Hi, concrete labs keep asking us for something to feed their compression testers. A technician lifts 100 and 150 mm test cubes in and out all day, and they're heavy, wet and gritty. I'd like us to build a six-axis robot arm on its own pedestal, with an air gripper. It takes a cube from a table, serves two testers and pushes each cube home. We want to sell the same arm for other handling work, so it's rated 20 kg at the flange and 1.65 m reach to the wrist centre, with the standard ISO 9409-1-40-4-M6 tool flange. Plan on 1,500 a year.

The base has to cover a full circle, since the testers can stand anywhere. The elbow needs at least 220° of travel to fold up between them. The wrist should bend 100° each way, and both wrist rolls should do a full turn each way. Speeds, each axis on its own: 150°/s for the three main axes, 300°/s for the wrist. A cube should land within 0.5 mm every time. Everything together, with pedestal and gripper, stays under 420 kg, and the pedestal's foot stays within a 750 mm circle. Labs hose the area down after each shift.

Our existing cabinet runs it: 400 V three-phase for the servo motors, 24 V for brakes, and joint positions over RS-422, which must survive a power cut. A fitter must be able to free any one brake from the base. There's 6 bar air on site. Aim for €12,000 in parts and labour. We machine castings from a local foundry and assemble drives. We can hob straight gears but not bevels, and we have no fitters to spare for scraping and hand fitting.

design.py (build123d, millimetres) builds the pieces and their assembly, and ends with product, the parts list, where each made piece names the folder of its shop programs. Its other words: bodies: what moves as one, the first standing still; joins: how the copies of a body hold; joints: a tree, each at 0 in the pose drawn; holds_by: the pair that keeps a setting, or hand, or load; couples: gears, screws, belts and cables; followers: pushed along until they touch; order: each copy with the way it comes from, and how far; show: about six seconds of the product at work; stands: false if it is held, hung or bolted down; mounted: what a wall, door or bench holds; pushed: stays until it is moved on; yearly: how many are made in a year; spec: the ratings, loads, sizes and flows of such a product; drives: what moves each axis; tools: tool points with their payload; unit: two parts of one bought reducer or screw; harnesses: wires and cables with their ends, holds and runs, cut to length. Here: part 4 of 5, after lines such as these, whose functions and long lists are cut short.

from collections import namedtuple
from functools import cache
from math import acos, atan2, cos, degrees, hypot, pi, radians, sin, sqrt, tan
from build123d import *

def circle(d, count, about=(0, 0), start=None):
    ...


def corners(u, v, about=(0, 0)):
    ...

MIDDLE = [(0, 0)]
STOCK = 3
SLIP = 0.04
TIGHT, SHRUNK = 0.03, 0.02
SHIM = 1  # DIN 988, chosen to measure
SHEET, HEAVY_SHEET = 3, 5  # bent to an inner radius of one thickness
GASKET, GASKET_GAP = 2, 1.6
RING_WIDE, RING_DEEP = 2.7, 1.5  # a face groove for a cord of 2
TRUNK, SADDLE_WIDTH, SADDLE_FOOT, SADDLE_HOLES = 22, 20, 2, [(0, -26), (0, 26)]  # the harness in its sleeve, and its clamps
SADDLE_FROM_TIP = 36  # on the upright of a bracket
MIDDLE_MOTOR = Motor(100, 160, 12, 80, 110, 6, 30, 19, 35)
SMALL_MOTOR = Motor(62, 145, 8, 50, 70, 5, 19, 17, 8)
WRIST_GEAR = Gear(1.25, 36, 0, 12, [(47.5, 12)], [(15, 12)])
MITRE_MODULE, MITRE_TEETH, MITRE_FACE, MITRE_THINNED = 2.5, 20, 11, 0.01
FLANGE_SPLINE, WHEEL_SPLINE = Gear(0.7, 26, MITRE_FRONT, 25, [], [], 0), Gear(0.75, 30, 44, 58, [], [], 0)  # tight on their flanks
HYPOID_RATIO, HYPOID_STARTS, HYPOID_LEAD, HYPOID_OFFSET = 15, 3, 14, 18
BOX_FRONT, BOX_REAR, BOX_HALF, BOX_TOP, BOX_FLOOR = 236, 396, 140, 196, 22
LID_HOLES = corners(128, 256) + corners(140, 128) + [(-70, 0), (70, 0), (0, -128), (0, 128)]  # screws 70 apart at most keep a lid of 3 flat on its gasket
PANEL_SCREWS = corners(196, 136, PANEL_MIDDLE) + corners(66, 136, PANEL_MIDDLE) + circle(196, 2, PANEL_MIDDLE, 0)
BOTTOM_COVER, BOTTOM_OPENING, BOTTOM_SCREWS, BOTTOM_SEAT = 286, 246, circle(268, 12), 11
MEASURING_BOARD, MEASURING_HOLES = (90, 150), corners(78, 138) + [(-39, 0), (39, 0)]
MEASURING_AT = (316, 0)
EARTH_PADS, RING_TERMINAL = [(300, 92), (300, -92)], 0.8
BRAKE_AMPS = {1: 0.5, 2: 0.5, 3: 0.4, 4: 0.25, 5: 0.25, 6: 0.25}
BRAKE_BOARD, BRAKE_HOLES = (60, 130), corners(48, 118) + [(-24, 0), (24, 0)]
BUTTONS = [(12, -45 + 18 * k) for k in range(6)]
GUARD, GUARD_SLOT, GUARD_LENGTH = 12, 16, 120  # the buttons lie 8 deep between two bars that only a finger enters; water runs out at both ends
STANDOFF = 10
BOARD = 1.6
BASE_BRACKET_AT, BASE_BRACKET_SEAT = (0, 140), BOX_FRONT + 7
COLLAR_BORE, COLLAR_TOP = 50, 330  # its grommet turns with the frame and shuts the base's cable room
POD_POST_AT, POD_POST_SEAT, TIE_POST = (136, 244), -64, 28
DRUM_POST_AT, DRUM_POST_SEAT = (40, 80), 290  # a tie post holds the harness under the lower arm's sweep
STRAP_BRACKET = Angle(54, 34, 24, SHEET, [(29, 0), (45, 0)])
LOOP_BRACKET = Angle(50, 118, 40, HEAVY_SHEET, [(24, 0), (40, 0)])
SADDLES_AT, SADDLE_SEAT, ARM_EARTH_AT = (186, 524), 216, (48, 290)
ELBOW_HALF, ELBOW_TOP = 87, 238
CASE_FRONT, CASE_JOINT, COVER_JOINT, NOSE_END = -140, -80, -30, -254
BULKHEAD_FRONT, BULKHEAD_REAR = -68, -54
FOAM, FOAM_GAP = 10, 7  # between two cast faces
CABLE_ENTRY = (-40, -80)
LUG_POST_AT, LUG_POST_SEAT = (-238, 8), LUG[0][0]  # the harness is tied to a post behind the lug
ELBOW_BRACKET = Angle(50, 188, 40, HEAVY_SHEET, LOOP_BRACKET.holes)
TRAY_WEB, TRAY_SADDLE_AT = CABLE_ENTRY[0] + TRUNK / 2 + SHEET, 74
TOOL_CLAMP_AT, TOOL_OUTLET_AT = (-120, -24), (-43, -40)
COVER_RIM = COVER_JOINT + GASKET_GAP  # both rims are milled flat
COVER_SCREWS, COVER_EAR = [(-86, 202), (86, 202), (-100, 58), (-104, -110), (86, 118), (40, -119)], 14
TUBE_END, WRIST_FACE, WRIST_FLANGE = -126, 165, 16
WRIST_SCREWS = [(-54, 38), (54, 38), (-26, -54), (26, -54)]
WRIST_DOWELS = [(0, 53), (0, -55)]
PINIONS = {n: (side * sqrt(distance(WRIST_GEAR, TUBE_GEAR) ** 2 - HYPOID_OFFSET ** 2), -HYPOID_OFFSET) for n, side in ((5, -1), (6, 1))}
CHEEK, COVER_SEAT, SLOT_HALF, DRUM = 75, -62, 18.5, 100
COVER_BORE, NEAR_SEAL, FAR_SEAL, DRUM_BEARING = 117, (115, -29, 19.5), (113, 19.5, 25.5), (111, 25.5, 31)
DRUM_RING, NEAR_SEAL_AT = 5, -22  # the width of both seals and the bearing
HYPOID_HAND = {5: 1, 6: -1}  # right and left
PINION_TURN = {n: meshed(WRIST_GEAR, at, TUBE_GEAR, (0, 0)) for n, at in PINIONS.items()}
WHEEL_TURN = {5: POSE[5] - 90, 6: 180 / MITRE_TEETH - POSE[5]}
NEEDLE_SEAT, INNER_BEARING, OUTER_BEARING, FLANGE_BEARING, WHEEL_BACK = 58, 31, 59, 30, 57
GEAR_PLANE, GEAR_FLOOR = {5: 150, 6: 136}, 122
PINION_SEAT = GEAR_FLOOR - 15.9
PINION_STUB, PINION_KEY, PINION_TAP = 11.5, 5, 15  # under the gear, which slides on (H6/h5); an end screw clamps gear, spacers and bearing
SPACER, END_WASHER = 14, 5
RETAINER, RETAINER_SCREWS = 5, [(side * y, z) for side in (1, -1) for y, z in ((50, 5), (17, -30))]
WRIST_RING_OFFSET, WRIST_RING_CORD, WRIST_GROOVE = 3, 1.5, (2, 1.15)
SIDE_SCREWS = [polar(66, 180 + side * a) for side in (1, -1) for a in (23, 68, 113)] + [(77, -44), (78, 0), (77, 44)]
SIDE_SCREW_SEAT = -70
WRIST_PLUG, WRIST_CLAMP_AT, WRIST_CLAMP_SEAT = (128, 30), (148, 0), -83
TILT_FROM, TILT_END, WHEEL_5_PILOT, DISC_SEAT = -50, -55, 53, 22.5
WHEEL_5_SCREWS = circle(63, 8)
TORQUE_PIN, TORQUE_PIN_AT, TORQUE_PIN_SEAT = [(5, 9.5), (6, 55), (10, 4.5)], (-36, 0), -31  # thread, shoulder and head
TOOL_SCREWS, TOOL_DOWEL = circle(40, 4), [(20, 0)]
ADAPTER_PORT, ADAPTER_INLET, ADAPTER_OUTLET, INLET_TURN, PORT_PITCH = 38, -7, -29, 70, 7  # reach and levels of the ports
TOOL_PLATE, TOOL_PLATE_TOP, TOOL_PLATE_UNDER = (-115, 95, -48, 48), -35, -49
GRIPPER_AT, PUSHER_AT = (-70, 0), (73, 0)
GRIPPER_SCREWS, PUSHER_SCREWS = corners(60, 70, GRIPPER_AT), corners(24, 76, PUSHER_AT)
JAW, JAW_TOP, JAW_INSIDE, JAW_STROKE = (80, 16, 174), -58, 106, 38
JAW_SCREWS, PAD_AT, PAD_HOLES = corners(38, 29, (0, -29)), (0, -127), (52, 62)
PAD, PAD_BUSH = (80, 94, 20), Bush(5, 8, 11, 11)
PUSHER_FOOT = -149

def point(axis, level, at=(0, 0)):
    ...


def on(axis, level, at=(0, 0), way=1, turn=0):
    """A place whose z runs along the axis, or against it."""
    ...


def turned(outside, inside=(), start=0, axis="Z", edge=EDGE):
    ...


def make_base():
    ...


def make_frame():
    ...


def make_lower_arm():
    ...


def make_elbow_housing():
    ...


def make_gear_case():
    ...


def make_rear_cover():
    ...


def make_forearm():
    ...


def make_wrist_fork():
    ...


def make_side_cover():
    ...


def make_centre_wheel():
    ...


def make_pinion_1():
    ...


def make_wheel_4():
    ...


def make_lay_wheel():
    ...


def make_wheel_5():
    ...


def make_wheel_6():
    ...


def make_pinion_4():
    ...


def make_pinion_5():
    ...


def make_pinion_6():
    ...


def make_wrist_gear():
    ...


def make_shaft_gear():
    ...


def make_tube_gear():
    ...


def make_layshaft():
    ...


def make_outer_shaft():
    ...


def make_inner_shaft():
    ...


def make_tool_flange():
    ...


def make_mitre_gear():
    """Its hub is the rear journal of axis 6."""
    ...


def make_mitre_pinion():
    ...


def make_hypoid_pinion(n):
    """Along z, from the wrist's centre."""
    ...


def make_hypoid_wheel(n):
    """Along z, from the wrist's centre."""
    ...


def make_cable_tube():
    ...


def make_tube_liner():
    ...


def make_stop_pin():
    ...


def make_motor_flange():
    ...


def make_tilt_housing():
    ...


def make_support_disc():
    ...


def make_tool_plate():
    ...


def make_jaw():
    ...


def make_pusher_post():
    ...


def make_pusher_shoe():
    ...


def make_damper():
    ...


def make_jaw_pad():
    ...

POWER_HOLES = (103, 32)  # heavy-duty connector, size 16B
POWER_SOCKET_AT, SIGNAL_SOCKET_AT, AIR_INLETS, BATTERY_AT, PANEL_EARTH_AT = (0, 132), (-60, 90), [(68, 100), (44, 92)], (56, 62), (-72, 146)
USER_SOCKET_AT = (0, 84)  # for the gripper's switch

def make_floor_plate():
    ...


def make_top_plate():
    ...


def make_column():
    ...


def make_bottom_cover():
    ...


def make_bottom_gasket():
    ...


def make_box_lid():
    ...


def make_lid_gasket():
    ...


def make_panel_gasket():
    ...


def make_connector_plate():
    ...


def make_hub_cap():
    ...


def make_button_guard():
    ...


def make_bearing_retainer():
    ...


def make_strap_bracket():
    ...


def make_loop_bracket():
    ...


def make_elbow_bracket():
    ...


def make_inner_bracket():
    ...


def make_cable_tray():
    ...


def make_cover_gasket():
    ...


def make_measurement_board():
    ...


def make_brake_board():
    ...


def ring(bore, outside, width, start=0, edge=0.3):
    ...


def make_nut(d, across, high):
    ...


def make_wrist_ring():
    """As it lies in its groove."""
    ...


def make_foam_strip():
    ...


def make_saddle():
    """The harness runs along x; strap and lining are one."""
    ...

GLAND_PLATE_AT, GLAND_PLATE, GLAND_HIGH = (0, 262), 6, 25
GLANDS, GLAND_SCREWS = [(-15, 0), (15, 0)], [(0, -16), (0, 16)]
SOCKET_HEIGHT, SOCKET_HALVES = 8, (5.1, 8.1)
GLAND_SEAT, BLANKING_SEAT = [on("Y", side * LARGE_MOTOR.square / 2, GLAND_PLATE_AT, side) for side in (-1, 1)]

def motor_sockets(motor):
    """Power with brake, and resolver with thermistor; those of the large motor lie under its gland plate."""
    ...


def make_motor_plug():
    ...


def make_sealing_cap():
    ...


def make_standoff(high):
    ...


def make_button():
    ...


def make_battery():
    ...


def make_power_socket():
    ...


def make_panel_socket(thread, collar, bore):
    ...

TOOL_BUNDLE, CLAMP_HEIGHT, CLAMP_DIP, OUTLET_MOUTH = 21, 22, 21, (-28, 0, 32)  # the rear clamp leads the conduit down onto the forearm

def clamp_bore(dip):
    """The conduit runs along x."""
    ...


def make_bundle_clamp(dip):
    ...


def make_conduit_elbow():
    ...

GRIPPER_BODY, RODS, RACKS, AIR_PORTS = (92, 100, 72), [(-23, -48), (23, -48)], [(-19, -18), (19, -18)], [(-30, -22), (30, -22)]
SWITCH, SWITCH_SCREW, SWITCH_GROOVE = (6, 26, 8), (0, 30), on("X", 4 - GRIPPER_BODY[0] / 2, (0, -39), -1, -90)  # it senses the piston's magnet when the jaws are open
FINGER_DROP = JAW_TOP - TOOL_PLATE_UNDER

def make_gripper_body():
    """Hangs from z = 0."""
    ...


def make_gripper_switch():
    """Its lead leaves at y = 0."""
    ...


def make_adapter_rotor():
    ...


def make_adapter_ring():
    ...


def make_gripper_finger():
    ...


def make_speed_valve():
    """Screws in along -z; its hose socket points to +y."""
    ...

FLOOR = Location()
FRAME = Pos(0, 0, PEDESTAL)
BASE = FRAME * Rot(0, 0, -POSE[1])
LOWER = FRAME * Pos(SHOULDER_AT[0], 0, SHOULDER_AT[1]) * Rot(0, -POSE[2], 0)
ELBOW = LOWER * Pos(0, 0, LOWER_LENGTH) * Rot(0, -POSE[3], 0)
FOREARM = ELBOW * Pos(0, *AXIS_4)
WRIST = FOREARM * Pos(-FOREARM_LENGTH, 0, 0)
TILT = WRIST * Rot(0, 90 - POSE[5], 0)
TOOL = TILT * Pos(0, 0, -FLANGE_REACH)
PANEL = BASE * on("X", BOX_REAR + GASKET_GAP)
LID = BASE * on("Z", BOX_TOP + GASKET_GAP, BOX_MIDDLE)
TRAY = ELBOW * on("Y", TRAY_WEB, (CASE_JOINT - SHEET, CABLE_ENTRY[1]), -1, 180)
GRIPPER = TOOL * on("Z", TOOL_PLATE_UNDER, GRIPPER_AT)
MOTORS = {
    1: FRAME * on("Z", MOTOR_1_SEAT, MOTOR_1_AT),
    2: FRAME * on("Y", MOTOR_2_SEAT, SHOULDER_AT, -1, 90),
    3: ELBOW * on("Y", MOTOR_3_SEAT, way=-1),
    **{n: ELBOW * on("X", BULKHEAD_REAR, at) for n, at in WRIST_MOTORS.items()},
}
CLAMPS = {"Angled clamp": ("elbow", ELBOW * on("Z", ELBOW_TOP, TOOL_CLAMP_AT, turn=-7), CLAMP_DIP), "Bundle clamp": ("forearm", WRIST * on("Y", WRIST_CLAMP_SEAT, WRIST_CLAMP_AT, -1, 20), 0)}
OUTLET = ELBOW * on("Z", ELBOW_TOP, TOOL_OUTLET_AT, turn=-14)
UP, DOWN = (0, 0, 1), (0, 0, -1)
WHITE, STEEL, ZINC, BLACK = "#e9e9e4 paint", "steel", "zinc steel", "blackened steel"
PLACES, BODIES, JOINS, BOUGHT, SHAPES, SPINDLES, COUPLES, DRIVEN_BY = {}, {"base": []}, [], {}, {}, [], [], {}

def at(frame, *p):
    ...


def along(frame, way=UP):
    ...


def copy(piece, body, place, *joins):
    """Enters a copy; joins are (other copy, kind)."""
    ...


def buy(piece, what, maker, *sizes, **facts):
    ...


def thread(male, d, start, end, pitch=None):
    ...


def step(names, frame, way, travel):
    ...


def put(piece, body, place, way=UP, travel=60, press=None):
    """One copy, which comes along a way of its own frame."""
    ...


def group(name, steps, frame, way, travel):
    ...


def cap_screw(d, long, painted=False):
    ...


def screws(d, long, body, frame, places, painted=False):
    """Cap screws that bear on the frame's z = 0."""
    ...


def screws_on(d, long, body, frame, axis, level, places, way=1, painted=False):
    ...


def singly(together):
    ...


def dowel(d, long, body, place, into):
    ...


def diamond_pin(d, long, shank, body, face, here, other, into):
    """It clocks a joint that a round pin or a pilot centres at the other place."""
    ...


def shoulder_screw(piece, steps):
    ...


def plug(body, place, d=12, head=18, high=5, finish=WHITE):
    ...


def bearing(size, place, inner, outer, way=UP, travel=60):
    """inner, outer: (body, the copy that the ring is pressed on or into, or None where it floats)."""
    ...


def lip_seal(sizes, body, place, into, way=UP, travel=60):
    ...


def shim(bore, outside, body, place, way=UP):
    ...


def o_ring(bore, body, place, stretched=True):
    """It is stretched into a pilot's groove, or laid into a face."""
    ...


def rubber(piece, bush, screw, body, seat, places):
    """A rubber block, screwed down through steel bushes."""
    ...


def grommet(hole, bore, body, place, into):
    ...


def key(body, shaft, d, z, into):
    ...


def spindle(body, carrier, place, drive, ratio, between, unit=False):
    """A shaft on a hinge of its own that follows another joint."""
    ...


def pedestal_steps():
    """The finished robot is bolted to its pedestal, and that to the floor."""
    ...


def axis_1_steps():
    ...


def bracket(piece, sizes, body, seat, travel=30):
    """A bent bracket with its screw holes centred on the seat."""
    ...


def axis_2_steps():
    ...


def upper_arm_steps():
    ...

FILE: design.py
def wrist_steps():
    """The tilt housing runs in a taper roller bearing on the side cover and a thin-section bearing in the fork.
    The side cover preloads that taper bearing against the two of the mitre pinion, and each gear has a shim for its mounting distance."""
    y = lambda level, way=1, turn=0: TILT * on("Y", level, way=way, turn=turn)
    z = lambda level, way=1: TILT * on("Z", level, way=way, turn=90)
    shaft, flange = WRIST * on("Y", 0, turn=WHEEL_TURN[6]), TOOL * Rot(0, 0, 90)
    sets = {n: f"hypoid gear pair {HYPOID_RATIO}:1, case-hardened and lapped, {'right' if hand > 0 else 'left'} hand" for n, hand in HYPOID_HAND.items()}
    wheels = {n: buy(f"Hypoid wheel {n}", sets[n], make_hypoid_wheel, n, material="steel", finish=STEEL, grams=grams) for n, grams in ((5, 450), (6, 480))}
    pair = f"mitre gear pair, module {MITRE_MODULE}, {MITRE_TEETH} teeth, case-hardened and lapped"
    spacer = buy("Spacer ring", f"hardened inner ring IR 15x20x{SPACER}", ring, 15, 20, SPACER, material="steel", finish=STEEL, grams=15)
    washer = buy("End washer", f"hardened shaft end washer 6.4x22x{END_WASHER}", ring, 6.4, 22, END_WASHER, material="steel", finish=BLACK)
    spindle("bevel shaft", "tilt", y(INNER_BEARING + 6), "axis 6", -1, ["Mitre pinion-1", "Mitre gear-1"])
    bevel_shaft = [
        {"put": [copy(buy("Mitre pinion", pair, make_mitre_pinion, material="steel", finish=STEEL, grams=260), "bevel shaft", shaft)]},
        shim(25, 35, "bevel shaft", y(INNER_BEARING - SHIM)),
        *group("support disc", [
            {"put": [copy("Support disc", "tilt", y(DISC_SEAT), ("Tilt housing-1", "press"))]},
            bearing("32905", y(INNER_BEARING), ("bevel shaft", "Mitre pinion-1"), ("tilt", "Support disc-1")),
        ], shaft, UP, 60),
        shim(25, 35, "bevel shaft", y(WHEEL_SPLINE.start - SHIM)),
        put(wheels[6], "bevel shaft", shaft, press="Mitre pinion-1"),
        shim(20, 28, "bevel shaft", y(WHEEL_SPLINE.end)),
        bearing("32904", y(OUTER_BEARING), ("bevel shaft", "Mitre pinion-1"), ("forearm", "Wrist fork-1")),
    ]
    housing = [
        {"put": [copy("Tilt housing", "tilt", TILT)]},
        bearing("32904", z(FLANGE_BEARING), ("flange", "Mitre gear-1"), ("tilt", "Tilt housing-1")),
        {"group": "mitre gear", "steps": [{"put": [copy(buy("Mitre gear", pair, make_mitre_gear, material="steel", finish=STEEL, grams=125), "flange", z(0))]}, shim(20, 28, "flange", z(FLANGE_BEARING - SHIM))]},
        {"put": ["@mitre gear"], "path": [[14 * v for v in along(TILT, DOWN)], [0, 80, 0]]},
        bearing("32904", z(-FLANGE_BEARING, -1), ("flange", "Tool flange-1"), ("tilt", "Tilt housing-1")),
        lip_seal((28, 37, 4), "tilt", z(-46.3), "Tilt housing-1", DOWN),
        *group("bevel shaft", bevel_shaft, shaft, UP, 60),
    ]
    steps = [
        {"put": [copy("Wrist fork", "forearm", WRIST)]},
        bearing("100x111", y(DRUM_BEARING[2] - DRUM_RING), ("tilt", None), ("forearm", "Wrist fork-1"), DOWN, 110),
        lip_seal((DRUM, FAR_SEAL[0], DRUM_RING), "forearm", y(FAR_SEAL[2] - DRUM_RING), "Wrist fork-1", DOWN, 110),
        *group("tilt housing", housing, shaft, DOWN, 150),
        put("Tool flange", "flange", flange, DOWN, 140, "Mitre gear-1"),  # against an anvil on the gear's hub
        put(buy("Washer M10", "large washer ISO 7093 M10, 300 HV", ring, 10.5, 30, 2.5, material="steel", finish=STEEL), "flange", z(FLANGE_BEARING + 12)),
        put(buy("Nut M10x1", "ISO4035 M10x1", make_nut, 10, 16, 5), "flange", z(FLANGE_BEARING + 14.5)),  # preloads the bearings of axis 6
        put(buy("Sealing cap", "bore sealing cap 37x10 NBR", make_sealing_cap, material="rubber NBR", finish="black rubber"), "tilt", z(FLANGE_BEARING + 12), press="Tilt housing-1"),
        lip_seal((DRUM, NEAR_SEAL[0], DRUM_RING), "forearm", y(NEAR_SEAL_AT, -1), "Wrist fork-1"),
        put(wheels[5], "tilt", y(0, -1), press="Tilt housing-1"),
        screws(5, 16, "tilt", y(-WHEEL_BACK, -1), WHEEL_5_SCREWS),
        bearing("32005", y(TILT_END), ("forearm", "Side cover-1"), ("tilt", "Tilt housing-1"), DOWN),
        o_ring(COVER_BORE, "forearm", y(COVER_SEAT + RING_DEEP / 2, -1), False),
        *group("side cover", [{"put": [copy("Side cover", "forearm", WRIST)]}, shim(25, 35, "forearm", y(TILT_END - SHIM))], WRIST, (0, -1, 0), 60),
        screws_on(6, 20, "forearm", WRIST, "Y", SIDE_SCREW_SEAT, SIDE_SCREWS, -1, True),
        plug("forearm", WRIST * on("Y", -76, way=-1)),
        plug("forearm", WRIST * on("Y", -64, WRIST_PLUG, -1)),
    ]
    for n, drive, centre, shaft_body in ((5, "axis 5", "Tube gear-1", "outer shaft"), (6, "bevel shaft", "Shaft gear-1", "inner shaft")):
        body, name, place = f"hypoid pinion {n}", f"Hypoid pinion {n}-1", WRIST * on("X", 0, PINIONS[n], turn=PINION_TURN[n])
        stub = GEAR_PLANE[n] + PINION_STUB
        pinion = buy(name[:-2], sets[n], make_hypoid_pinion, n, material="steel", finish=STEEL, grams=190, threads=[thread(False, 6, (0, 0, stub), (0, 0, stub - PINION_TAP))])
        needles = buy("Pinion needle bearing", "drawn-cup needle roller bearing HK1816", ring, 18 + SLIP, 24 + 2 * SHRUNK, 16, material="steel", finish=STEEL, grams=18)
        steps.append(put(needles, "forearm", place * Pos(0, 0, NEEDLE_SEAT), UP, 120, "Wrist fork-1"))
        steps += group(body, [
            {"put": [copy(pinion, body, place)]},
            shim(15, 21, body, place * Pos(0, 0, PINION_SEAT - SHIM)),
            bearing("3202", place * Pos(0, 0, PINION_SEAT), (body, name), ("forearm", "Wrist fork-1")),
            *[put(spacer, body, place * Pos(0, 0, level)) for level in range(GEAR_FLOOR, GEAR_PLANE[n], SPACER)],
            key(body, place, 15, GEAR_PLANE[n] + PINION_KEY, name),
        ], place, UP, 140)
        steps[-1].update(lead=HYPOID_HAND[n] * HYPOID_LEAD, at=at(place))  # it screws into its wheel's teeth
        spindle(body, "forearm", place * Pos(0, 0, GEAR_FLOOR - 8), drive, -HYPOID_RATIO, [name, f"Hypoid wheel {n}-1"])
        spindle(shaft_body, "forearm", WRIST * on("X", WRIST_FACE), body, -1, [centre, f"Wrist gear-{n - 4}"])
    steps += [put("Bearing retainer", "forearm", WRIST * on("X", GEAR_FLOOR)), screws(6, 16, "forearm", WRIST * on("X", GEAR_FLOOR + RETAINER), RETAINER_SCREWS)]
    for n in sets:
        body, seat = f"hypoid pinion {n}", PLACES[f"Hypoid pinion {n}"][0] * Pos(0, 0, GEAR_PLANE[n])
        steps += [put("Wrist gear", body, seat), put(washer, body, seat * Pos(0, 0, WRIST_GEAR.end)), screws(6, 16, body, seat * Pos(0, 0, WRIST_GEAR.end + END_WASHER), MIDDLE)]
    steps.append(dowel(6, 16, "forearm", WRIST * on("X", WRIST_FACE - 9, WRIST_DOWELS[1]), "Wrist fork-1"))
    steps.append(diamond_pin(6, 16, 9, "forearm", WRIST * on("X", WRIST_FACE), *WRIST_DOWELS, "Wrist fork-1"))
    steps.append(put(buy("Wrist O-ring", "O-ring 120x1.5 NBR", make_wrist_ring, material="rubber NBR", finish="black rubber"), "forearm", WRIST * on("X", WRIST_FACE - WRIST_GROOVE[1] / 2)))
    return [*group("wrist", steps, WRIST, (-1, 0, 0), 60), *singly(screws_on(8, 35, "forearm", WRIST, "X", WRIST_FACE + WRIST_FLANGE, WRIST_SCREWS, painted=True))]


def gripper_steps():
    what = "wide parallel air gripper, twin cylinder 32 mm with magnet pistons, rack synchronised, 76 mm stroke"
    tapped = [thread(False, 8, (*p, 0), (*p, -14)) for p in corners(60, 70)] + [thread(False, 10, (-46, *p), (-38, *p), 1) for p in AIR_PORTS]
    tapped.append(thread(False, 3, at(SWITCH_GROOVE, *SWITCH_SCREW, 0), at(SWITCH_GROOVE, *SWITCH_SCREW, -6)))
    body = buy("Gripper body", what, make_gripper_body, material="aluminium", finish="aluminium", grams=1700, threads=tapped)
    tapped = [thread(False, 8, (x, JAW_INSIDE, z + FINGER_DROP), (x, JAW_INSIDE - 12, z + FINGER_DROP)) for x, z in JAW_SCREWS]
    finger = buy("Gripper finger", what, make_gripper_finger, material="steel", finish=STEEL, grams=520, threads=tapped)
    valve = buy("Speed valve", "elbow speed control valve M10x1 for 6 mm hose", make_speed_valve, material="brass", finish="brass", threads=[thread(True, 10, (0, 0, 0), (0, 0, -7), 1)])
    switch = buy("Gripper switch", "two-wire magnetic cylinder switch 24 V 40 mA, with lamp and lead", make_gripper_switch, material="PBT-GF30", finish="black plastic", grams=8)
    swivel = "rotary feed-through for ISO 9409-1-40, two air ways 6 bar and two slip rings 24 V 1 A"
    rotor, stator = [buy(f"Adapter {part}", swivel, maker, material="aluminium", finish="aluminium", grams=grams) for part, maker, grams in (("rotor", make_adapter_rotor, 210), ("ring", make_adapter_ring, 70))]
    sides = {"far jaw": Rot(0, 0, 0), "near jaw": Rot(0, 0, 180)}
    pusher = TOOL * Pos(*PUSHER_AT)
    steps = [
        {"put": [copy(body, "flange", GRIPPER), *[copy(finger, side, GRIPPER * turn) for side, turn in sides.items()]]},
        put("Tool plate", "flange", TOOL),
        screws_on(8, 16, "flange", TOOL, "Z", TOOL_PLATE_TOP - 8, GRIPPER_SCREWS),
        *[put(valve, "flange", GRIPPER * on("X", -46, p, -1, 180)) for p in AIR_PORTS],
        put(switch, "flange", GRIPPER * SWITCH_GROOVE),
        screws(3, 6, "flange", GRIPPER * SWITCH_GROOVE * Pos(0, 0, 2), [SWITCH_SCREW]),
        put("Pusher post", "flange", pusher, DOWN),
        screws_on(6, 16, "flange", TOOL, "Z", TOOL_PLATE_UNDER - 10, PUSHER_SCREWS, -1),
        put("Pusher shoe", "flange", pusher * Pos(0, 0, PUSHER_FOOT), DOWN),
        screws_on(6, 16, "flange", TOOL, "Z", PUSHER_FOOT + 6, PUSHER_SCREWS),
        step([copy(rotor, "flange", TOOL * Rot(0, 0, 90)), copy(stator, "tilt", TOOL)], TOOL, UP, 60),
        diamond_pin(6, 16, 9, "flange", TOOL * Rot(0, 0, 90), *TOOL_DOWEL, *MIDDLE, "Adapter rotor-1"),
    ]
    for side, turn in sides.items():
        jaw = GRIPPER * turn * Pos(0, JAW_INSIDE, FINGER_DROP)
        padded = [{"put": [copy("Jaw", side, jaw)]}, *rubber("Jaw pad", PAD_BUSH, cap_screw(5, 20), side, jaw * on("Y", 0, PAD_AT, -1), corners(*PAD_HOLES))]
        steps += [*group(side, padded, jaw, (0, 1, 0), 40), screws_on(8, 16, side, jaw, "Y", JAW[1] - 9, JAW_SCREWS)]
    clamp = lambda piece, dip: buy(piece, f"{'angled' if dip else 'straight'} conduit clamp NW17 on an M8 stud", make_bundle_clamp, dip, material="PA6", finish="black plastic", threads=[thread(True, 8, (0, 0, 0), (0, 0, -8))])
    outlet = buy("Conduit elbow", "bulkhead elbow M16 for two 6 mm hoses and two poles, with a socket for NW17 conduit", make_conduit_elbow, material="PA6", finish="black plastic", threads=[thread(True, 16, (0, 0, 0), (0, 0, -8))])
    return [
        put(shoulder_screw("Torque pin", TORQUE_PIN), "tilt", TILT * on("Z", TORQUE_PIN_SEAT - TORQUE_PIN[1][1], TORQUE_PIN_AT, -1), UP, 70),
        *group("gripper", steps, TOOL, DOWN, 40),
        screws_on(6, 50, "flange", TOOL, "Z", TOOL_PLATE_UNDER + 7, TOOL_SCREWS, -1),
        put(outlet, "elbow", OUTLET), *[put(clamp(piece, dip), body, place) for piece, (body, place, dip) in CLAMPS.items()],
    ]


def electrics_steps():
    """The boards, the battery and the sockets in the box at the base's rear."""
    standoff = buy("Standoff", f"hexagon standoff M3x{STANDOFF} male-female", make_standoff, STANDOFF, material="brass", finish="brass", threads=[thread(True, 3, (0, 0, 0), (0, 0, -6)), thread(False, 3, (0, 0, STANDOFF), (0, 0, STANDOFF - 7))])
    floor, outside, inside = BASE * on("Z", BOX_FLOOR, MEASURING_AT), PANEL * Pos(0, 0, SHEET), PANEL * Rot(0, 180, 0)
    power = buy("Power socket", "heavy-duty panel socket, size 16B, 32 poles 16 A 500 V and leading earth", make_power_socket, material="aluminium", finish="grey paint", grams=260, threads=[thread(False, 4, (*p, 0), (*p, 8)) for p in corners(*POWER_HOLES)])
    battery = buy("Battery", "lithium battery pack 7.2 V with protection", make_battery, material="ABS", finish="blue plastic", grams=70, threads=[thread(False, 4, (*p, 0), (*p, 9)) for p in circle(40, 2, start=0)])
    panel = [
        {"put": [copy("Connector plate", "base", PANEL)]},
        put(power, "base", outside * Pos(*POWER_SOCKET_AT)),
        screws(4, 10, "base", inside, corners(*POWER_HOLES, POWER_SOCKET_AT)),
        put(battery, "base", PANEL * Pos(*BATTERY_AT) * Rot(0, 180, 0)),
        screws(4, 10, "base", outside, circle(40, 2, BATTERY_AT, 0)),
        screws(5, 12, "base", PANEL * on("Z", -RING_TERMINAL, PANEL_EARTH_AT, -1), MIDDLE),
        put(buy("Toothed washer M5", "serrated lock washer DIN 6798 A 5.3", ring, 5.3, 10, 0.6, 0, 0.1, material="steel", finish=ZINC), "base", outside * Pos(*PANEL_EARTH_AT)),  # bites through the paint
        put(buy("Nut M5", "ISO4032 M5", make_nut, 5, 8, 4.7), "base", outside * Pos(*PANEL_EARTH_AT, 0.6)),
    ]
    for piece, what, d, collar, bore, places in (("Signal socket", "M23 panel socket, 12 poles", 20, 27, 19, [SIGNAL_SOCKET_AT]), ("Air inlet", "bulkhead push-in fitting for 6 mm hose", 12, 17, 6, AIR_INLETS),
                                                 ("User socket", "M12 panel socket, 4 poles", 12, 18, 9, [USER_SOCKET_AT])):
        socket = buy(piece, what, make_panel_socket, d, collar, bore, material="brass", finish="chrome", threads=[thread(True, d, (0, 0, 0), (0, 0, -14), 1)])
        nut = buy(f"Panel nut M{d}", f"panel nut M{d}x1", make_nut, d, d + 4, 4, material="brass", finish="chrome", threads=[thread(False, d, (0, 0, 0), (0, 0, 4), 1)])
        panel += [s for p in places for s in (put(socket, "base", outside * Pos(*p)), put(nut, "base", PANEL * Pos(*p, -4), DOWN, 40))]
    button = buy("Brake button", "sealed push-button boot 10 mm", make_button, material="silicone", finish="black rubber")
    bush = buy("Weld bush", f"tapped weld stud ISO 13918 IT M3x{STANDOFF}", turned, [(6.5, 0.8), (5, STANDOFF - 0.8)], [(0, STANDOFF - 6), (3, 6)], 0, "Z", 0.2, material="steel", finish=WHITE, threads=[thread(False, 3, (0, 0, STANDOFF), (0, 0, STANDOFF - 6))])
    under, bars = LID * Rot(180, 0, 0), [BUTTONS[0][0] + x for x in (-GUARD_SLOT / 2 - HEAVY_SHEET, GUARD_SLOT / 2)]
    lid = [
        {"group": "welded lid", "steps": [
            {"put": [copy("Box lid", "base", LID)]},
            step([copy(bush, "base", under * Pos(*p), ("Box lid-1", "weld")) for p in BRAKE_HOLES], LID, DOWN, 20),  # no fixing of the board pierces the lid
            *[step([copy("Button guard", "base", LID * on("X", x, (0, SHEET)), ("Box lid-1", "weld"))], LID, UP, 20) for x in bars],
        ]},
        {"put": ["@welded lid"]},
        step([copy(button, "base", LID * Pos(*p, SHEET), ("Box lid-1", "press")) for p in BUTTONS], LID, UP, 20),
        put("Brake board", "base", LID * Pos(0, 0, -STANDOFF - BOARD), DOWN),
        screws(3, 6, "base", under * Pos(0, 0, STANDOFF + BOARD), BRAKE_HOLES),
    ]
    return [
        step([copy(standoff, "base", floor * Pos(*p)) for p in MEASURING_HOLES], floor, UP, 190),
        put("Measurement board", "base", floor * Pos(0, 0, STANDOFF) * Rot(0, 0, 180), UP, 180),
        {**screws(3, 6, "base", floor * Pos(0, 0, STANDOFF + BOARD), MEASURING_HOLES), "travel": 180},
        {**screws_on(5, 10, "base", BASE, "Z", BOX_FLOOR + RING_TERMINAL, EARTH_PADS), "travel": 190},
        *bracket("Strap bracket", STRAP_BRACKET, "base", BASE * on("X", BASE_BRACKET_SEAT, BASE_BRACKET_AT, turn=90), 170),
        put("Panel gasket", "base", PANEL * Pos(0, 0, -GASKET_GAP)),
        *group("connector plate", panel, PANEL, UP, 60),
        screws(5, 12, "base", outside, PANEL_SCREWS, True),
    ], [put("Lid gasket", "base", LID * Pos(0, 0, -GASKET_GAP)), *group("box lid", lid, LID, UP, 60), *singly(screws(5, 12, "base", LID * Pos(0, 0, SHEET), LID_HOLES, True))]


def harness_steps():
    """The harness is laid through the open underside of the base; then it is plugged, clamped and sealed in."""
    what = "motor's gland plate with its power and resolver plugs"
    motor_plug = buy("Motor plug", what, make_motor_plug, material="aluminium", finish=WHITE, grams=90)
    saddle = buy("Saddle clamp", f"rubber-lined two-hole saddle clamp {TRUNK} mm", make_saddle, material="steel", finish=ZINC, grams=40)
    upright = lambda piece, sizes: PLACES[piece][0] * on("X", 0, (0, sizes.rise - SADDLE_FROM_TIP))
    seats = [("frame", upright("Loop bracket", LOOP_BRACKET)), *[("lower arm", LOWER * on("Y", SADDLE_SEAT, (0, z), turn=-90)) for z in SADDLES_AT]]
    seats += [("elbow", upright("Elbow bracket", ELBOW_BRACKET)), ("elbow", TRAY * Pos(TRAY_SADDLE_AT, 0, SHEET))]
    cover = BOTTOM_SEAT - GASKET_GAP - SHEET
    return [
        grommet(COLLAR_BORE, 26, "frame", FRAME * on("Z", COLLAR_TOP), "Frame-1"),
        *[s for n in (1, 2) for s in (put(motor_plug, "frame", MOTORS[n] * GLAND_SEAT, UP, 20), screws(4, 12, "frame", MOTORS[n] * GLAND_SEAT * Pos(0, 0, GLAND_PLATE), GLAND_SCREWS, True))],
        *[s for body, seat in seats for s in (put(saddle, body, seat, UP, 30), screws(6, 10, body, seat * Pos(0, 0, SADDLE_FOOT), SADDLE_HOLES))],
        grommet(44, TRUNK, "elbow", ELBOW * on("X", BULKHEAD_REAR + STOCK, CABLE_ENTRY), "Elbow housing-1"),
        put("Bottom gasket", "base", BASE * on("Z", BOTTOM_SEAT - GASKET_GAP), DOWN),
        put("Bottom cover", "base", BASE * on("Z", cover), DOWN),
        screws_on(5, 12, "base", BASE, "Z", cover, BOTTOM_SCREWS, -1),
    ]


def cover_steps():
    strip = buy("Foam strip", f"self-adhesive EPDM foam strip 20x{FOAM}", make_foam_strip, material="foam", finish="grey rubber")
    return [
        step([copy(strip, "elbow", ELBOW, ("Elbow housing-1", "glue"))], ELBOW, (1, 0, 0), 140),
        put("Cover gasket", "elbow", ELBOW * on("X", COVER_JOINT), UP, 200),
        put("Rear cover", "elbow", ELBOW, (1, 0, 0), 260),
        *singly(screws_on(5, 25, "elbow", ELBOW, "X", COVER_RIM + COVER_EAR, COVER_SCREWS, painted=True)),
    ]


BOX_STEPS, LID_STEPS = electrics_steps()
ORDER = axis_1_steps() + axis_2_steps() + upper_arm_steps() + wrist_steps() + gripper_steps() + BOX_STEPS + harness_steps() + LID_STEPS + cover_steps() + pedestal_steps()

# ================================================================ Wiring
# The drives, the contactors and the stop button are in the controller's cabinet; a stop there cuts the drives and RELEASE.
# Power socket: three phases and earth for each motor, up to 400 V, 7 A (axes 1 and 2), 3.5 A (axis 3) and 1.8 A (wrist).
# The arm's harness is laid up from loose, fine-stranded PTFE cores and screened pairs, which slide on each other. Each motor has its own earth core.
# The socket's leading earth contact bonds its shell, the connector plate, the base and the lower arm.
# Power socket to brake board J1: RELEASE from the controller and +24V for the buttons, 2.2 A; J2 feeds the six brakes.
# Signal socket to measurement board J7: 24 V, 0.2 A, and RS-422; J1 to J6 go to each motor's resolver and thermistor by four twisted pairs, whose screens are spliced to a drain wire that the board earths.
# The battery, 7.2 V on J8, keeps the turn counters. Two hoses at 6 bar, from the cell's 5/2 valve, open and shut the gripper.
# User socket: 24 V, 40 mA from the cell's input card, through the arm, the conduit and two slip rings to the gripper's switch and back.
LINK_NETS = ["+24V", "GND", "TX+", "TX-", "RX+", "RX-", "SCREEN"]
CORE_COLOURS = ["white", "brown", "green", "yellow", "grey", "pink", "blue", "red"]
PHASES = {1: (1.5, 7), 2: (1.5, 7), 3: (0.5, 3.5), 4: (0.5, 1.8), 5: (0.5, 1.8), 6: (0.5, 1.8)}  # mm2, amps
TAILS, INPUT_TAILS = {3: 140, 4: 126, 5: 235, 6: 230}, {1: 116, 2: 112, 3: 114, 4: 103, 5: 93, 6: 103}
EARTH_WIRE, CORE, PAIR = "2.5 mm2 green-yellow flex 600 V", "PTFE flex 600 V", "2x0.14 screened PTFE robot cable 600 V, twisted"
SWITCH_NETS = [("USER 24V", "brown"), ("JAWS OPEN", "blue")]
CONDUIT_WAY = [(-210, 0, 235), (-270, 120, 200), (-350, 200, 190), (-440, 170, 185), (-490, 20, 185), (-560, -90, 160)]
WRIST_LOOP = [(92, -117, 52), (53, -152, 41), (12, -162, 21), (-24, -134, 4), (-31, -84, -3)]
GRIPPER_WAYS = [(132, [(-70, -14, -17), (-105, -25, -4)]), (132, [(-70, 14, -17), (-105, 25, -4)]), (235, [(-75, 0, -18), (-112, -8, -22), (-121, -42, -48), (-120, -44, -78)])]
LEAD_COVERS = [("motor", "conduit 7"), ("resolver", "sleeve")]
X, Y = (1, 0, 0), (0, 1, 0)


def resolver_nets(n):
    return ["EXCITE", "GND", f"SIN{n}", "REF", f"COS{n}", "REF", f"HEAT{n}", "GND", "SCREEN"]


def end(owner, by, frame, p, out, row=None, **more):
    return {"on": owner, "by": by, "at": at(frame, *p), "out": along(frame, out), **({"row": along(frame, row)} if row else {}), **more}


def hold(frame, p, way, **by):
    return {**by, "at": at(frame, *p), "along": along(frame, way)}


def run(start, free, finish, frame=FLOOR, points=(), cover=None):
    return {"via": [start, free, *[at(frame, *p) for p in points], finish], **({"cover": cover} if cover else {})}


def screened(nets, start, finish):
    """Twisted pairs; the last net is the screen's drain wire."""
    colours = CORE_COLOURS[:len(nets) - 1] + ["black"]
    cores = [[net, str(k), str(k), colour, 0.2] for k, (net, colour) in enumerate(zip(nets, colours), 1)]
    return {"kind": f"{len(nets)}x0.14 screened robot cable 600 V, twisted pairs and drain", "from": start, "to": finish, "cores": cores}


def hose(start, finish):
    return {"kind": "black PU hose", "d": 6, "from": start, "to": finish}


def motor_ends(n):
    owner, keyed = DRIVEN_BY[n][0], f"marked with axis {n}, and cut to reach its own socket only"
    if n < 3:
        return [end(owner, by, MOTORS[n] * GLAND_SEAT, (*p, GLAND_PLATE + GLAND_HIGH), UP, drawn=f"Motor plug-{n}", keyed=keyed) for by, p in zip(("Mini-Fit 2x3", "Micro-Fit 2x5"), GLANDS)]
    sockets = motor_sockets(MIDDLE_MOTOR if n == 3 else SMALL_MOTOR)
    return [end(owner, f"Micro-Fit 2x{poles}", MOTORS[n] * place, (0, 0, SOCKET_HEIGHT), UP, X, keyed=keyed) for place, poles in zip(sockets, (3, 5))]


def arm_harness():
    terminal = lambda u, v: at(PANEL, POWER_SOCKET_AT[0] + u, POWER_SOCKET_AT[1] + v, SHEET - 14)
    contacts = {str(k + 1): terminal(7 * (k // 4 - 3.5), 7 * (k % 4 - 1.5)) for k in range(27)}
    ends = {
        "power": end("Power socket-1", "spring", PANEL, (*POWER_SOCKET_AT, SHEET - 14), DOWN, pins=contacts),
        "base earth": end("Base-1", "ring M5", BASE, (*EARTH_PADS[1], BOX_FLOOR), X, UP),
        "arm earth": end("Lower arm-1", "ring M5", LOWER, point("Y", SADDLE_SEAT, ARM_EARTH_AT), DOWN, Y),
        "brake supply": {"board": "Brake board-1", "ref": "J1"},
        "brakes": {"board": "Brake board-1", "ref": "J2"},
        "outlet": end("Conduit elbow-1", "fitting", ELBOW, (TOOL_OUTLET_AT[0] + 8, TOOL_OUTLET_AT[1], ELBOW_TOP - 13), X, Y, pitch=6.4),
        "user": end("User socket-1", "solder", PANEL, (*USER_SOCKET_AT, SHEET - 14), DOWN),
        **{f"air {k}": end(f"Air inlet-{k}", "fitting", PANEL, (*p, SHEET - 14), DOWN) for k, p in enumerate(AIR_INLETS, 1)},
    }
    wires = [[net, f"power.{25 + k}", f"brake supply.{k + 1}", f"0.75 mm2 {colour} 600 V", 2.2] for k, (net, colour) in enumerate((("+24V", "red"), ("RELEASE", "orange"), ("GND", "blue")))]
    wires.append(["PE", "base earth.1", "arm earth.1", f"2.5 mm2 green-yellow {CORE}"])
    wires += [[net, f"user.{k}", f"outlet.{k}", f"0.14 mm2 {colour} {CORE}", 0.04] for k, (net, colour) in enumerate(SWITCH_NETS, 1)]
    cables = [hose(f"air {k}", "outlet") for k in (1, 2)]
    for n, (size, amps) in PHASES.items():
        ends[f"motor {n}"], ends[f"resolver {n}"] = motor_ends(n)
        ends[f"input {n}"] = {"board": "Measurement board-1", "ref": f"J{n}", "keyed": f"marked with axis {n}"}
        phases = ((f"U{n}", "black"), (f"V{n}", "brown"), (f"W{n}", "grey"), ("PE", "green-yellow"))
        wires += [[net, f"power.{4 * n - 4 + k}", f"motor {n}.{k}", f"{size} mm2 {colour} {CORE}", amps * (net != "PE")] for k, (net, colour) in enumerate(phases, 1)]
        wires += [[net, f"brakes.{pin}", f"motor {n}.{k}", f"0.25 mm2 {colour} {CORE}", BRAKE_AMPS[n]] for net, pin, k, colour in ((f"BRAKE{n}", n, 5, "red"), ("GND", n + 6, 6, "blue"))]
        wires.append(["SCREEN", f"input {n}.9", f"resolver {n}.9", f"0.25 mm2 black {CORE}"])
        signals = [[net, str(k), str(k), colour, 0.2] for k, (net, colour) in enumerate(zip(resolver_nets(n), CORE_COLOURS), 1)]
        cables += [{"kind": PAIR, "from": f"input {n}", "to": f"resolver {n}", "cores": signals[k:k + 2]} for k in range(0, len(signals), 2)]
    saddles = zip(("shoulder", "arm foot", "arm head", "elbow", "tray"), PLACES["Saddle clamp"])
    holds = {
        "base": hold(BASE, (BOX_FRONT + 28, 0, BASE_BRACKET_AT[1] - 56), X, tie="Strap bracket-1"),
        "frame": hold(FRAME, (0, 0, COLLAR_TOP - 6), UP, by=f"Grommet {COLLAR_BORE}-1", after=f"Grommet {COLLAR_BORE}-1"),
        "drum": hold(FRAME, (*DRUM_POST_AT, DRUM_POST_SEAT + TIE_POST + 12), (0.55, 0.7, -0.45), tie="Tie post-1"),
        "pod": hold(FRAME, point("Y", POD_POST_SEAT - TIE_POST - 9, POD_POST_AT), (0.62, -0.62, -0.48), tie="Tie post-2"),
        "lower motors": hold(FRAME, (62, -150, 345), (-0.7, 0, 0.7)),
        **{name: hold(seat, (0, 0, TRUNK / 2), X, by=f"Saddle clamp-{k}", after=f"Saddle clamp-{k}") for k, (name, seat) in enumerate(saddles, 1)},
        "lug": hold(ELBOW, point("Y", LUG_POST_SEAT + TIE_POST + 12, LUG_POST_AT), (0.46, -0.3, -0.84), tie="Tie post-3"),
        "entry": hold(ELBOW, (BULKHEAD_REAR, *CABLE_ENTRY), X, by="Grommet 44-1", after="Grommet 44-1"),
        "inside": hold(ELBOW, (70, -14, -74), (0.97, 0.1, 0.22), tie="Inner bracket-1"),
        "upper motors": hold(ELBOW, (134, 8, -12), (0.3, 0.2, 0.93)),
    }
    runs = [
        run("base", 140, "power"),
        run("base", 150, "user", cover="twisted"),
        run("base", 175, "base earth", BASE, [(320, -35, 80), (345, -75, 50)]),
        run("base", 190, "brake supply", BASE, [(320, -50, 95), (310, -70, 130)]),
        run("base", 185, "brakes", BASE, [(320, 40, 95), (305, 45, 130)]),
        *[run("base", free, f"air {k}", BASE, [(340, *AIR_INLETS[k - 1])]) for k, free in ((1, 150), (2, 135))],
        *[run("base", INPUT_TAILS[n], f"input {n}") for n in PHASES],
        # Through axis 1 the cores run greased and without a sleeve, in one wide bend clear of the floor. They twist 330 degrees a metre;
        run("base", 540, "frame", BASE, [(190, 0, 68), (110, 0, 44), (54, 0, 40), (10, 0, 68), (0, 0, 115)]),
        run("frame", 262, "pod", FRAME, [(22, -36, 374), (66, -72, 335), (100, -86, 280)], "sleeve"),
        run("pod", 205, "lower motors", FRAME, [(148, -150, 244), (120, -168, 292)], "sleeve"),
        *[run("lower motors", 320, f"{part} 1", FRAME, [(60, -160, 392), (90, -186, 440), (120, -180, 510)], cover) for part, cover in LEAD_COVERS],
        *[run("lower motors", 215 + x, f"{part} 2", FRAME, [(30, -170, 400), (10, -215, 440 + x)], cover) for (part, cover), (x, _) in zip(LEAD_COVERS, GLANDS)],
        run("frame", 119, "drum", FRAME, [(3, 10, 351), (13, 36, 360), (26, 60, 347)], "sleeve"),
        run("drum", 258, "shoulder", FRAME, [(58, 100, 314), (76, 119, 295), (86, 141, 272), (84, 165, 253), (68, 192, 240), (44, 214, 240), (18, 226, 253)], "sleeve"),
        # Over axes 2 and 3 the harness lies flat against the lower arm's outer face, and sweeps across the hub caps
        run("shoulder", 422, "arm foot", FRAME, [(-135, 236, 442)], "sleeve"),
        run("arm foot", 115, "arm earth"),
        run("arm foot", 358, "arm head", LOWER, [(0, 190, 285), (0, 180, 355), (0, 190, 425)], "sleeve"),
        run("arm head", 410, "elbow", ELBOW, [(-35, 240, 8)], "sleeve"),
        run("elbow", 264, "lug", ELBOW, [(-227, 215, 120), (-249, 187, 117), (-260, 152, 104), (-263, 118, 86), (-261, 88, 63), (-252, 63, 38)], "sleeve"),
        run("lug", 163, "tray", ELBOW, [(-228, 35, -15), (-221, 18, -36), (-214, -1, -53), (-203, -21, -67), (-183, -35, -77)], "sleeve"),
        run("tray", 104, "entry", cover="sleeve"),
        run("entry", 131, "inside", cover="sleeve"),
        run("inside", 100, "upper motors", cover="sleeve"),
        *[run("inside" if n == 3 else "upper motors", free, f"motor {n}", cover="braid") for n, free in TAILS.items()],
        *[run("inside" if n == 3 else "upper motors", free + 22, f"resolver {n}", cover="braid") for n, free in TAILS.items()],
        run("upper motors", 425, "outlet", ELBOW, [(160, 0, 100), (158, -10, 180), (110, -20, 220), (40, -38, 225)], "ties"),
    ]
    return {"name": "Arm", "after": "@connector plate", "ends": ends, "holds": holds, "runs": runs, "wires": wires, "cables": cables}


def switch_cable(start, finish):
    return {"kind": "2x0.14 robot cable", "d": 2.8, "from": start, "to": finish, "cores": [[net, str(k), str(k), colour, 0.04] for k, (net, colour) in enumerate(SWITCH_NETS, 1)]}


def tool_harness():
    """The conduit lies in a bight across the top of the forearm, and winds round it as axis 4 turns. Behind clamp 2 a loop follows axis 5."""
    ends = {
        "outlet": end("Conduit elbow-1", "fitting", OUTLET, OUTLET_MOUTH, (-1, 0, 0), Y, pitch=6.4),
        "inlet": end("Adapter ring-1", "fitting", TOOL * Rot(0, 0, INLET_TURN), (-ADAPTER_PORT, 0, ADAPTER_INLET), (-1, 0, 0), Y, pitch=PORT_PITCH),
    }
    holds = {f"clamp {k}": hold(place * clamp_bore(dip), (0, 0, 0), X, by=f"{piece}-1") for k, (piece, (_, place, dip)) in enumerate(CLAMPS.items(), 1)}
    runs = [
        run("outlet", 52, "clamp 1", cover="conduit 17"),
        run("clamp 1", 850, "clamp 2", ELBOW, CONDUIT_WAY, "conduit 17"),
        run("clamp 2", 315, "inlet", TOOL, WRIST_LOOP, "spiral"),
    ]
    return {"name": "Tool", "ends": ends, "holds": holds, "runs": runs, "cables": [hose(*ends), hose(*ends), switch_cable(*ends)]}


def gripper_lines():
    """From the feed-through's rotor to the valves and the switch; they turn with axis 6, under the hoses that come in."""
    port = lambda by, y: end("Adapter rotor-1", by, TOOL, (-ADAPTER_PORT, y, ADAPTER_OUTLET), (-1, 0, 0))
    lines = [(f"Hose {k}", port("fitting", side * PORT_PITCH), end(f"Speed valve-{k}", "fitting", PLACES["Speed valve"][k - 1], (0, 28, 13), Y), hose) for k, side in ((1, -1), (2, 1))]
    lines.append(("Switch", port("solder", 0), end("Gripper switch-1", "lead", GRIPPER * SWITCH_GROOVE, (0, 0, SWITCH[2] - 2), (0, -1, 0)), switch_cable))
    return [{"name": name, "ends": {"rotor": start, "gripper": finish}, "runs": [run("rotor", free, "gripper", TOOL, way)], "cables": [kind("rotor", "gripper")]}
            for (name, start, finish, kind), (free, way) in zip(lines, GRIPPER_WAYS)]


def bond(name, side, lug, free, points=()):
    """From one of the two earth terminals on the power socket's frame."""
    ends = {"socket": end("Power socket-1", "ferrule", PANEL, (POWER_SOCKET_AT[0] + 37 * side, POWER_SOCKET_AT[1], SHEET - 14), DOWN), "lug": lug}
    return {"name": name, "after": "@connector plate", "ends": ends, "runs": [run("socket", free, "lug", BASE, points)], "wires": [["PE", "socket.1", "lug.1", EARTH_WIRE]]}


HARNESSES = [
    arm_harness(),
    bond("Base earth", 1, end("Base-1", "ring M5", BASE, (*EARTH_PADS[0], BOX_FLOOR), X, UP), 175, [(348, 60, 125), (350, 96, 84), (342, 94, 36)]),
    bond("Panel earth", -1, end("Connector plate-1", "ring M5", PANEL, (*PANEL_EARTH_AT, 0), (0, -1, 0), DOWN), 90, [(360, -50, 122), (380, -72, 116)]),
    tool_harness(),
    *gripper_lines(),
    {"name": "Link", "after": "@connector plate", "runs": [run("socket", 125, "board")], "cables": [screened(LINK_NETS, "socket", "board")],
     "ends": {"socket": end("Signal socket-1", "solder", PANEL, (*SIGNAL_SOCKET_AT, SHEET - 14), DOWN), "board": {"board": "Measurement board-1", "ref": "J7"}}},
    {"name": "Battery", "after": "@connector plate", "runs": [run("pack", 110, "board", cover="twisted")],
     "wires": [["BATTERY", "pack.1", "board.1", "AWG24 red", 0.05], ["GND", "pack.2", "board.2", "AWG24 black", 0.05]],
     "ends": {"pack": end("Battery-1", "lead", PANEL, (*BATTERY_AT, -24), DOWN), "board": {"board": "Measurement board-1", "ref": "J8"}}},
]

# ================================================================ The product
MADE = {  # material, finish: pieces
    ("ductile iron", WHITE): ["Base", "Frame", "Lower arm", "Forearm"],
    ("aluminium A356", WHITE): ["Elbow housing", "Gear case", "Rear cover", "Wrist fork", "Side cover"],  # the foundry heat-treats them to T6
    ("case-hardening steel 16MnCr5", STEEL): ["Centre wheel", "Pinion 1", "Wheel 4", "Layshaft", "Lay wheel", "Wheel 5", "Wheel 6", "Pinion 4", "Pinion 5", "Pinion 6", "Wrist gear", "Shaft gear", "Tube gear"],
    ("alloy steel 42CrMo4", STEEL): ["Outer shaft", "Tool flange", "Tilt housing"],
    ("hardened shaft steel", STEEL): ["Inner shaft"],
    ("steel C45", STEEL): ["Support disc", "Cable tube"],
    ("alloy steel 42CrMo4", ZINC): ["Stop pin"],
    ("mild steel S235", STEEL): ["Bearing retainer"],
    ("aluminium 6061-T6", WHITE): ["Motor flange"],
    ("aluminium 6061-T6", "aluminium"): ["Tool plate", "Jaw", "Pusher post", "Pusher shoe"],
    ("rubber NBR", "#9c8f52 rubber"): ["Jaw pad"],
    ("mild steel S235", "#8a8780 paint"): ["Floor plate", "Column", "Top plate"],
    ("steel DC01", WHITE): ["Bottom cover", "Box lid", "Connector plate", "Hub cap"],
    ("steel DC01", ZINC): ["Strap bracket", "Inner bracket", "Cable tray"],
    ("mild steel S235", ZINC): ["Loop bracket", "Elbow bracket"],
    ("mild steel S235", WHITE): ["Button guard"],
    ("acetal (POM)", "black plastic"): ["Tube liner"],
    ("rubber NBR", "black rubber"): ["Damper"],
    ("rubber EPDM", "grey rubber"): ["Cover gasket", "Lid gasket", "Panel gasket", "Bottom gasket"],
    ("FR4", "green plastic"): ["Measurement board", "Brake board"],
}
HINGES = {1: ("base", "frame", FRAME * on("Z", 170)), 2: ("frame", "lower arm", LOWER * on("Y", 100, way=-1)), 3: ("lower arm", "elbow", ELBOW * on("Y", 125, way=-1)),
          4: ("elbow", "forearm", FOREARM * on("X", -190)), 5: ("forearm", "tilt", WRIST * on("Y", 0, way=-1)), 6: ("tilt", "flange", TILT)}
TORQUES = {1: (1150, 2900), 2: (1200, 3000), 3: (490, 1400), 4: (88, 200), 5: (75, 160), 6: (30, 60)}  # rated and peak N m: the lesser of motor x ratio x efficiency, and what the gears bear


def copies(piece, shape=None):
    """Every copy of a piece at its place; a bought piece is built from its catalogue sizes."""
    shape = shape or SHAPES[piece][0](*SHAPES[piece][1])
    return [place * shape for place in PLACES[piece]]


if __name__ == "__main__":
    assembly = Compound(children=[
        *copies("Base", make_base()),  # Base
        *copies("Frame", make_frame()),  # Frame
        *copies("Lower arm", make_lower_arm()),  # Lower arm
        *copies("Forearm", make_forearm()),  # Forearm
        *copies("Elbow housing", make_elbow_housing()),  # Elbow housing
        *copies("Gear case", make_gear_case()),  # Gear case
        *copies("Rear cover", make_rear_cover()),  # Rear cover
        *copies("Wrist fork", make_wrist_fork()),  # Wrist fork
        *copies("Side cover", make_side_cover()),  # Side cover
        *copies("Centre wheel", make_centre_wheel()),  # Centre wheel
        *copies("Pinion 1", make_pinion_1()),  # Pinion 1
        *copies("Wheel 4", make_wheel_4()),  # Wheel 4
        *copies("Layshaft", make_layshaft()),  # Layshaft
        *copies("Lay wheel", make_lay_wheel()),  # Lay wheel
        *copies("Wheel 5", make_wheel_5()),  # Wheel 5
        *copies("Wheel 6", make_wheel_6()),  # Wheel 6
        *copies("Pinion 4", make_pinion_4()),  # Pinion 4
        *copies("Pinion 5", make_pinion_5()),  # Pinion 5
        *copies("Pinion 6", make_pinion_6()),  # Pinion 6
        *copies("Wrist gear", make_wrist_gear()),  # Wrist gear
        *copies("Shaft gear", make_shaft_gear()),  # Shaft gear
        *copies("Tube gear", make_tube_gear()),  # Tube gear
        *copies("Outer shaft", make_outer_shaft()),  # Outer shaft
        *copies("Tool flange", make_tool_flange()),  # Tool flange
        *copies("Tilt housing", make_tilt_housing()),  # Tilt housing
        *copies("Inner shaft", make_inner_shaft()),  # Inner shaft
        *copies("Support disc", make_support_disc()),  # Support disc
        *copies("Cable tube", make_cable_tube()),  # Cable tube
        *copies("Stop pin", make_stop_pin()),  # Stop pin
        *copies("Bearing retainer", make_bearing_retainer()),  # Bearing retainer
        *copies("Motor flange", make_motor_flange()),  # Motor flange
        *copies("Tool plate", make_tool_plate()),  # Tool plate
        *copies("Jaw", make_jaw()),  # Jaw
        *copies("Pusher post", make_pusher_post()),  # Pusher post
        *copies("Pusher shoe", make_pusher_shoe()),  # Pusher shoe
        *copies("Jaw pad", make_jaw_pad()),  # Jaw pad
        *copies("Floor plate", make_floor_plate()),  # Floor plate
        *copies("Column", make_column()),  # Column
        *copies("Top plate", make_top_plate()),  # Top plate
        *copies("Bottom cover", make_bottom_cover()),  # Bottom cover
        *copies("Box lid", make_box_lid()),  # Box lid
        *copies("Connector plate", make_connector_plate()),  # Connector plate
        *copies("Hub cap", make_hub_cap()),  # Hub cap
        *copies("Cable tray", make_cable_tray()),  # Cable tray
        *copies("Strap bracket", make_strap_bracket()),  # Strap bracket
        *copies("Inner bracket", make_inner_bracket()),  # Inner bracket
        *copies("Loop bracket", make_loop_bracket()),  # Loop bracket
        *copies("Elbow bracket", make_elbow_bracket()),  # Elbow bracket
        *copies("Button guard", make_button_guard()),  # Button guard
        *copies("Tube liner", make_tube_liner()),  # Tube liner
        *copies("Damper", make_damper()),  # Damper
        *copies("Cover gasket", make_cover_gasket()),  # Cover gasket
        *copies("Lid gasket", make_lid_gasket()),  # Lid gasket
        *copies("Panel gasket", make_panel_gasket()),  # Panel gasket
        *copies("Bottom gasket", make_bottom_gasket()),  # Bottom gasket
        *copies("Measurement board", make_measurement_board()),  # Measurement board
        *copies("Brake board", make_brake_board()),  # Brake board
        *copies("Adapter ring"),  # Adapter ring
        *copies("Adapter rotor"),  # Adapter rotor
        *copies("Air inlet"),  # Air inlet
        *copies("Anchor nut"),  # Anchor nut
        *copies("Anchor stud"),  # Anchor stud
        *copies("Angled clamp"),  # Angled clamp
        *copies("Battery"),  # Battery
        *copies("Bearing 100x111 inner"),  # Bearing 100x111 inner
        *copies("Bearing 100x111 outer"),  # Bearing 100x111 outer
        *copies("Bearing 32005 inner"),  # Bearing 32005 inner
        *copies("Bearing 32005 outer"),  # Bearing 32005 outer
        *copies("Bearing 3202 inner"),  # Bearing 3202 inner
        *copies("Bearing 3202 outer"),  # Bearing 3202 outer
        *copies("Bearing 32904 inner"),  # Bearing 32904 inner
        *copies("Bearing 32904 outer"),  # Bearing 32904 outer
        *copies("Bearing 32905 inner"),  # Bearing 32905 inner
        *copies("Bearing 32905 outer"),  # Bearing 32905 outer
        *copies("Bearing 32913 inner"),  # Bearing 32913 inner
        *copies("Bearing 32913 outer"),  # Bearing 32913 outer
        *copies("Bearing 32914 inner"),  # Bearing 32914 inner
        *copies("Bearing 32914 outer"),  # Bearing 32914 outer
        *copies("Bearing 6000 inner"),  # Bearing 6000 inner
        *copies("Bearing 6000 outer"),  # Bearing 6000 outer
        *copies("Bearing 6001 inner"),  # Bearing 6001 inner
        *copies("Bearing 6001 outer"),  # Bearing 6001 outer
        *copies("Bearing 6805 inner"),  # Bearing 6805 inner
        *copies("Bearing 6805 outer"),  # Bearing 6805 outer
        *copies("Bearing 6813 inner"),  # Bearing 6813 inner
        *copies("Bearing 6813 outer"),  # Bearing 6813 outer
        *copies("Brake button"),  # Brake button
        *copies("Bundle clamp"),  # Bundle clamp
        *copies("Button screw M8x16"),  # Button screw M8x16
        *copies("Collar bush M5"),  # Collar bush M5
        *copies("Collar bush M8"),  # Collar bush M8
        *copies("Conduit elbow"),  # Conduit elbow
        *copies("Diamond pin 10x30"),  # Diamond pin 10x30
        *copies("Diamond pin 6x16"),  # Diamond pin 6x16
        *copies("Dowel 10x30"),  # Dowel 10x30
        *copies("Dowel 6x16"),  # Dowel 6x16
        *copies("Edge guard"),  # Edge guard
        *copies("End washer"),  # End washer
        *copies("Foam strip"),  # Foam strip
        *copies("Gripper body"),  # Gripper body
        *copies("Gripper finger"),  # Gripper finger
        *copies("Gripper switch"),  # Gripper switch
        *copies("Grommet 44"),  # Grommet 44
        *copies("Grommet 50"),  # Grommet 50
        *copies("Hypoid pinion 5"),  # Hypoid pinion 5
        *copies("Hypoid pinion 6"),  # Hypoid pinion 6
        *copies("Hypoid wheel 5"),  # Hypoid wheel 5
        *copies("Hypoid wheel 6"),  # Hypoid wheel 6
        *copies("Key"),  # Key
        *copies("Large motor"),  # Large motor
        *copies("Large motor brake"),  # Large motor brake
        *copies("Large motor resolver"),  # Large motor resolver
        *copies("Large motor rotor"),  # Large motor rotor
        *copies("Layshaft needle bearing"),  # Layshaft needle bearing
        *copies("Lip seal 100x113x5"),  # Lip seal 100x113x5
        *copies("Lip seal 100x115x5"),  # Lip seal 100x115x5
        *copies("Lip seal 25x37x6"),  # Lip seal 25x37x6
        *copies("Lip seal 28x37x4"),  # Lip seal 28x37x4
        *copies("Lip seal 30x37x4"),  # Lip seal 30x37x4
        *copies("Lip seal 56x72x8"),  # Lip seal 56x72x8
        *copies("Lip seal 80x100x10"),  # Lip seal 80x100x10
        *copies("Locknut KM13"),  # Locknut KM13
        *copies("Middle motor"),  # Middle motor
        *copies("Middle motor brake"),  # Middle motor brake
        *copies("Middle motor resolver"),  # Middle motor resolver
        *copies("Middle motor rotor"),  # Middle motor rotor
        *copies("Mitre gear"),  # Mitre gear
        *copies("Mitre pinion"),  # Mitre pinion
        *copies("Motor plug"),  # Motor plug
        *copies("Needle bearing"),  # Needle bearing
        *copies("Nut M10x1"),  # Nut M10x1
        *copies("Nut M5"),  # Nut M5
        *copies("O-ring 107x2"),  # O-ring 107x2
        *copies("O-ring 117x2"),  # O-ring 117x2
        *copies("O-ring 147x2"),  # O-ring 147x2
        *copies("O-ring 179x2"),  # O-ring 179x2
        *copies("O-ring 223x2"),  # O-ring 223x2
        *copies("O-ring 47x2"),  # O-ring 47x2
        *copies("O-ring 55x2"),  # O-ring 55x2
        *copies("O-ring 60x2"),  # O-ring 60x2
        *copies("O-ring 77x2"),  # O-ring 77x2
        *copies("O-ring 90x2"),  # O-ring 90x2
        *copies("Oil plug M10"),  # Oil plug M10
        *copies("Oil plug M12"),  # Oil plug M12
        *copies("Oil plug M16"),  # Oil plug M16
        *copies("Oil plug M20"),  # Oil plug M20
        *copies("Painted screw M10x30"),  # Painted screw M10x30
        *copies("Painted screw M4x12"),  # Painted screw M4x12
        *copies("Painted screw M5x12"),  # Painted screw M5x12
        *copies("Painted screw M5x25"),  # Painted screw M5x25
        *copies("Painted screw M6x20"),  # Painted screw M6x20
        *copies("Painted screw M8x30"),  # Painted screw M8x30
        *copies("Painted screw M8x35"),  # Painted screw M8x35
        *copies("Painted screw M8x45"),  # Painted screw M8x45
        *copies("Painted screw M8x70"),  # Painted screw M8x70
        *copies("Panel nut M12"),  # Panel nut M12
        *copies("Panel nut M20"),  # Panel nut M20
        *copies("Pinion needle bearing"),  # Pinion needle bearing
        *copies("Pivot screw"),  # Pivot screw
        *copies("Power socket"),  # Power socket
        *copies("Reducer 1 carrier"),  # Reducer 1 carrier
        *copies("Reducer 1 case"),  # Reducer 1 case
        *copies("Reducer 1 centre gear"),  # Reducer 1 centre gear
        *copies("Reducer 2 carrier"),  # Reducer 2 carrier
        *copies("Reducer 2 case"),  # Reducer 2 case
        *copies("Reducer 2 input gear"),  # Reducer 2 input gear
        *copies("Reducer 3 carrier"),  # Reducer 3 carrier
        *copies("Reducer 3 case"),  # Reducer 3 case
        *copies("Reducer 3 input gear"),  # Reducer 3 input gear
        *copies("Saddle clamp"),  # Saddle clamp
        *copies("Screw M10x40"),  # Screw M10x40
        *copies("Screw M12x40"),  # Screw M12x40
        *copies("Screw M12x45"),  # Screw M12x45
        *copies("Screw M16x55"),  # Screw M16x55
        *copies("Screw M3x6"),  # Screw M3x6
        *copies("Screw M4x10"),  # Screw M4x10
        *copies("Screw M5x10"),  # Screw M5x10
        *copies("Screw M5x12"),  # Screw M5x12
        *copies("Screw M5x16"),  # Screw M5x16
        *copies("Screw M5x20"),  # Screw M5x20
        *copies("Screw M6x10"),  # Screw M6x10
        *copies("Screw M6x12"),  # Screw M6x12
        *copies("Screw M6x14"),  # Screw M6x14
        *copies("Screw M6x16"),  # Screw M6x16
        *copies("Screw M6x20"),  # Screw M6x20
        *copies("Screw M6x50"),  # Screw M6x50
        *copies("Screw M8x16"),  # Screw M8x16
        *copies("Screw M8x40"),  # Screw M8x40
        *copies("Screw M8x65"),  # Screw M8x65
        *copies("Seal sleeve"),  # Seal sleeve
        *copies("Sealing cap"),  # Sealing cap
        *copies("Shim 15x21"),  # Shim 15x21
        *copies("Shim 20x28"),  # Shim 20x28
        *copies("Shim 25x35"),  # Shim 25x35
        *copies("Signal socket"),  # Signal socket
        *copies("Small motor"),  # Small motor
        *copies("Small motor brake"),  # Small motor brake
        *copies("Small motor resolver"),  # Small motor resolver
        *copies("Small motor rotor"),  # Small motor rotor
        *copies("Spacer ring"),  # Spacer ring
        *copies("Speed valve"),  # Speed valve
        *copies("Standoff"),  # Standoff
        *copies("Thrust washer"),  # Thrust washer
        *copies("Tie post"),  # Tie post
        *copies("Toothed washer M5"),  # Toothed washer M5
        *copies("Torque pin"),  # Torque pin
        *copies("User socket"),  # User socket
        *copies("Washer M10"),  # Washer M10
        *copies("Washer M16"),  # Washer M16
        *copies("Wave spring 26"),  # Wave spring 26
        *copies("Wave spring 28"),  # Wave spring 28
        *copies("Weld bush"),  # Weld bush
        *copies("Wrist O-ring"),  # Wrist O-ring
    ])
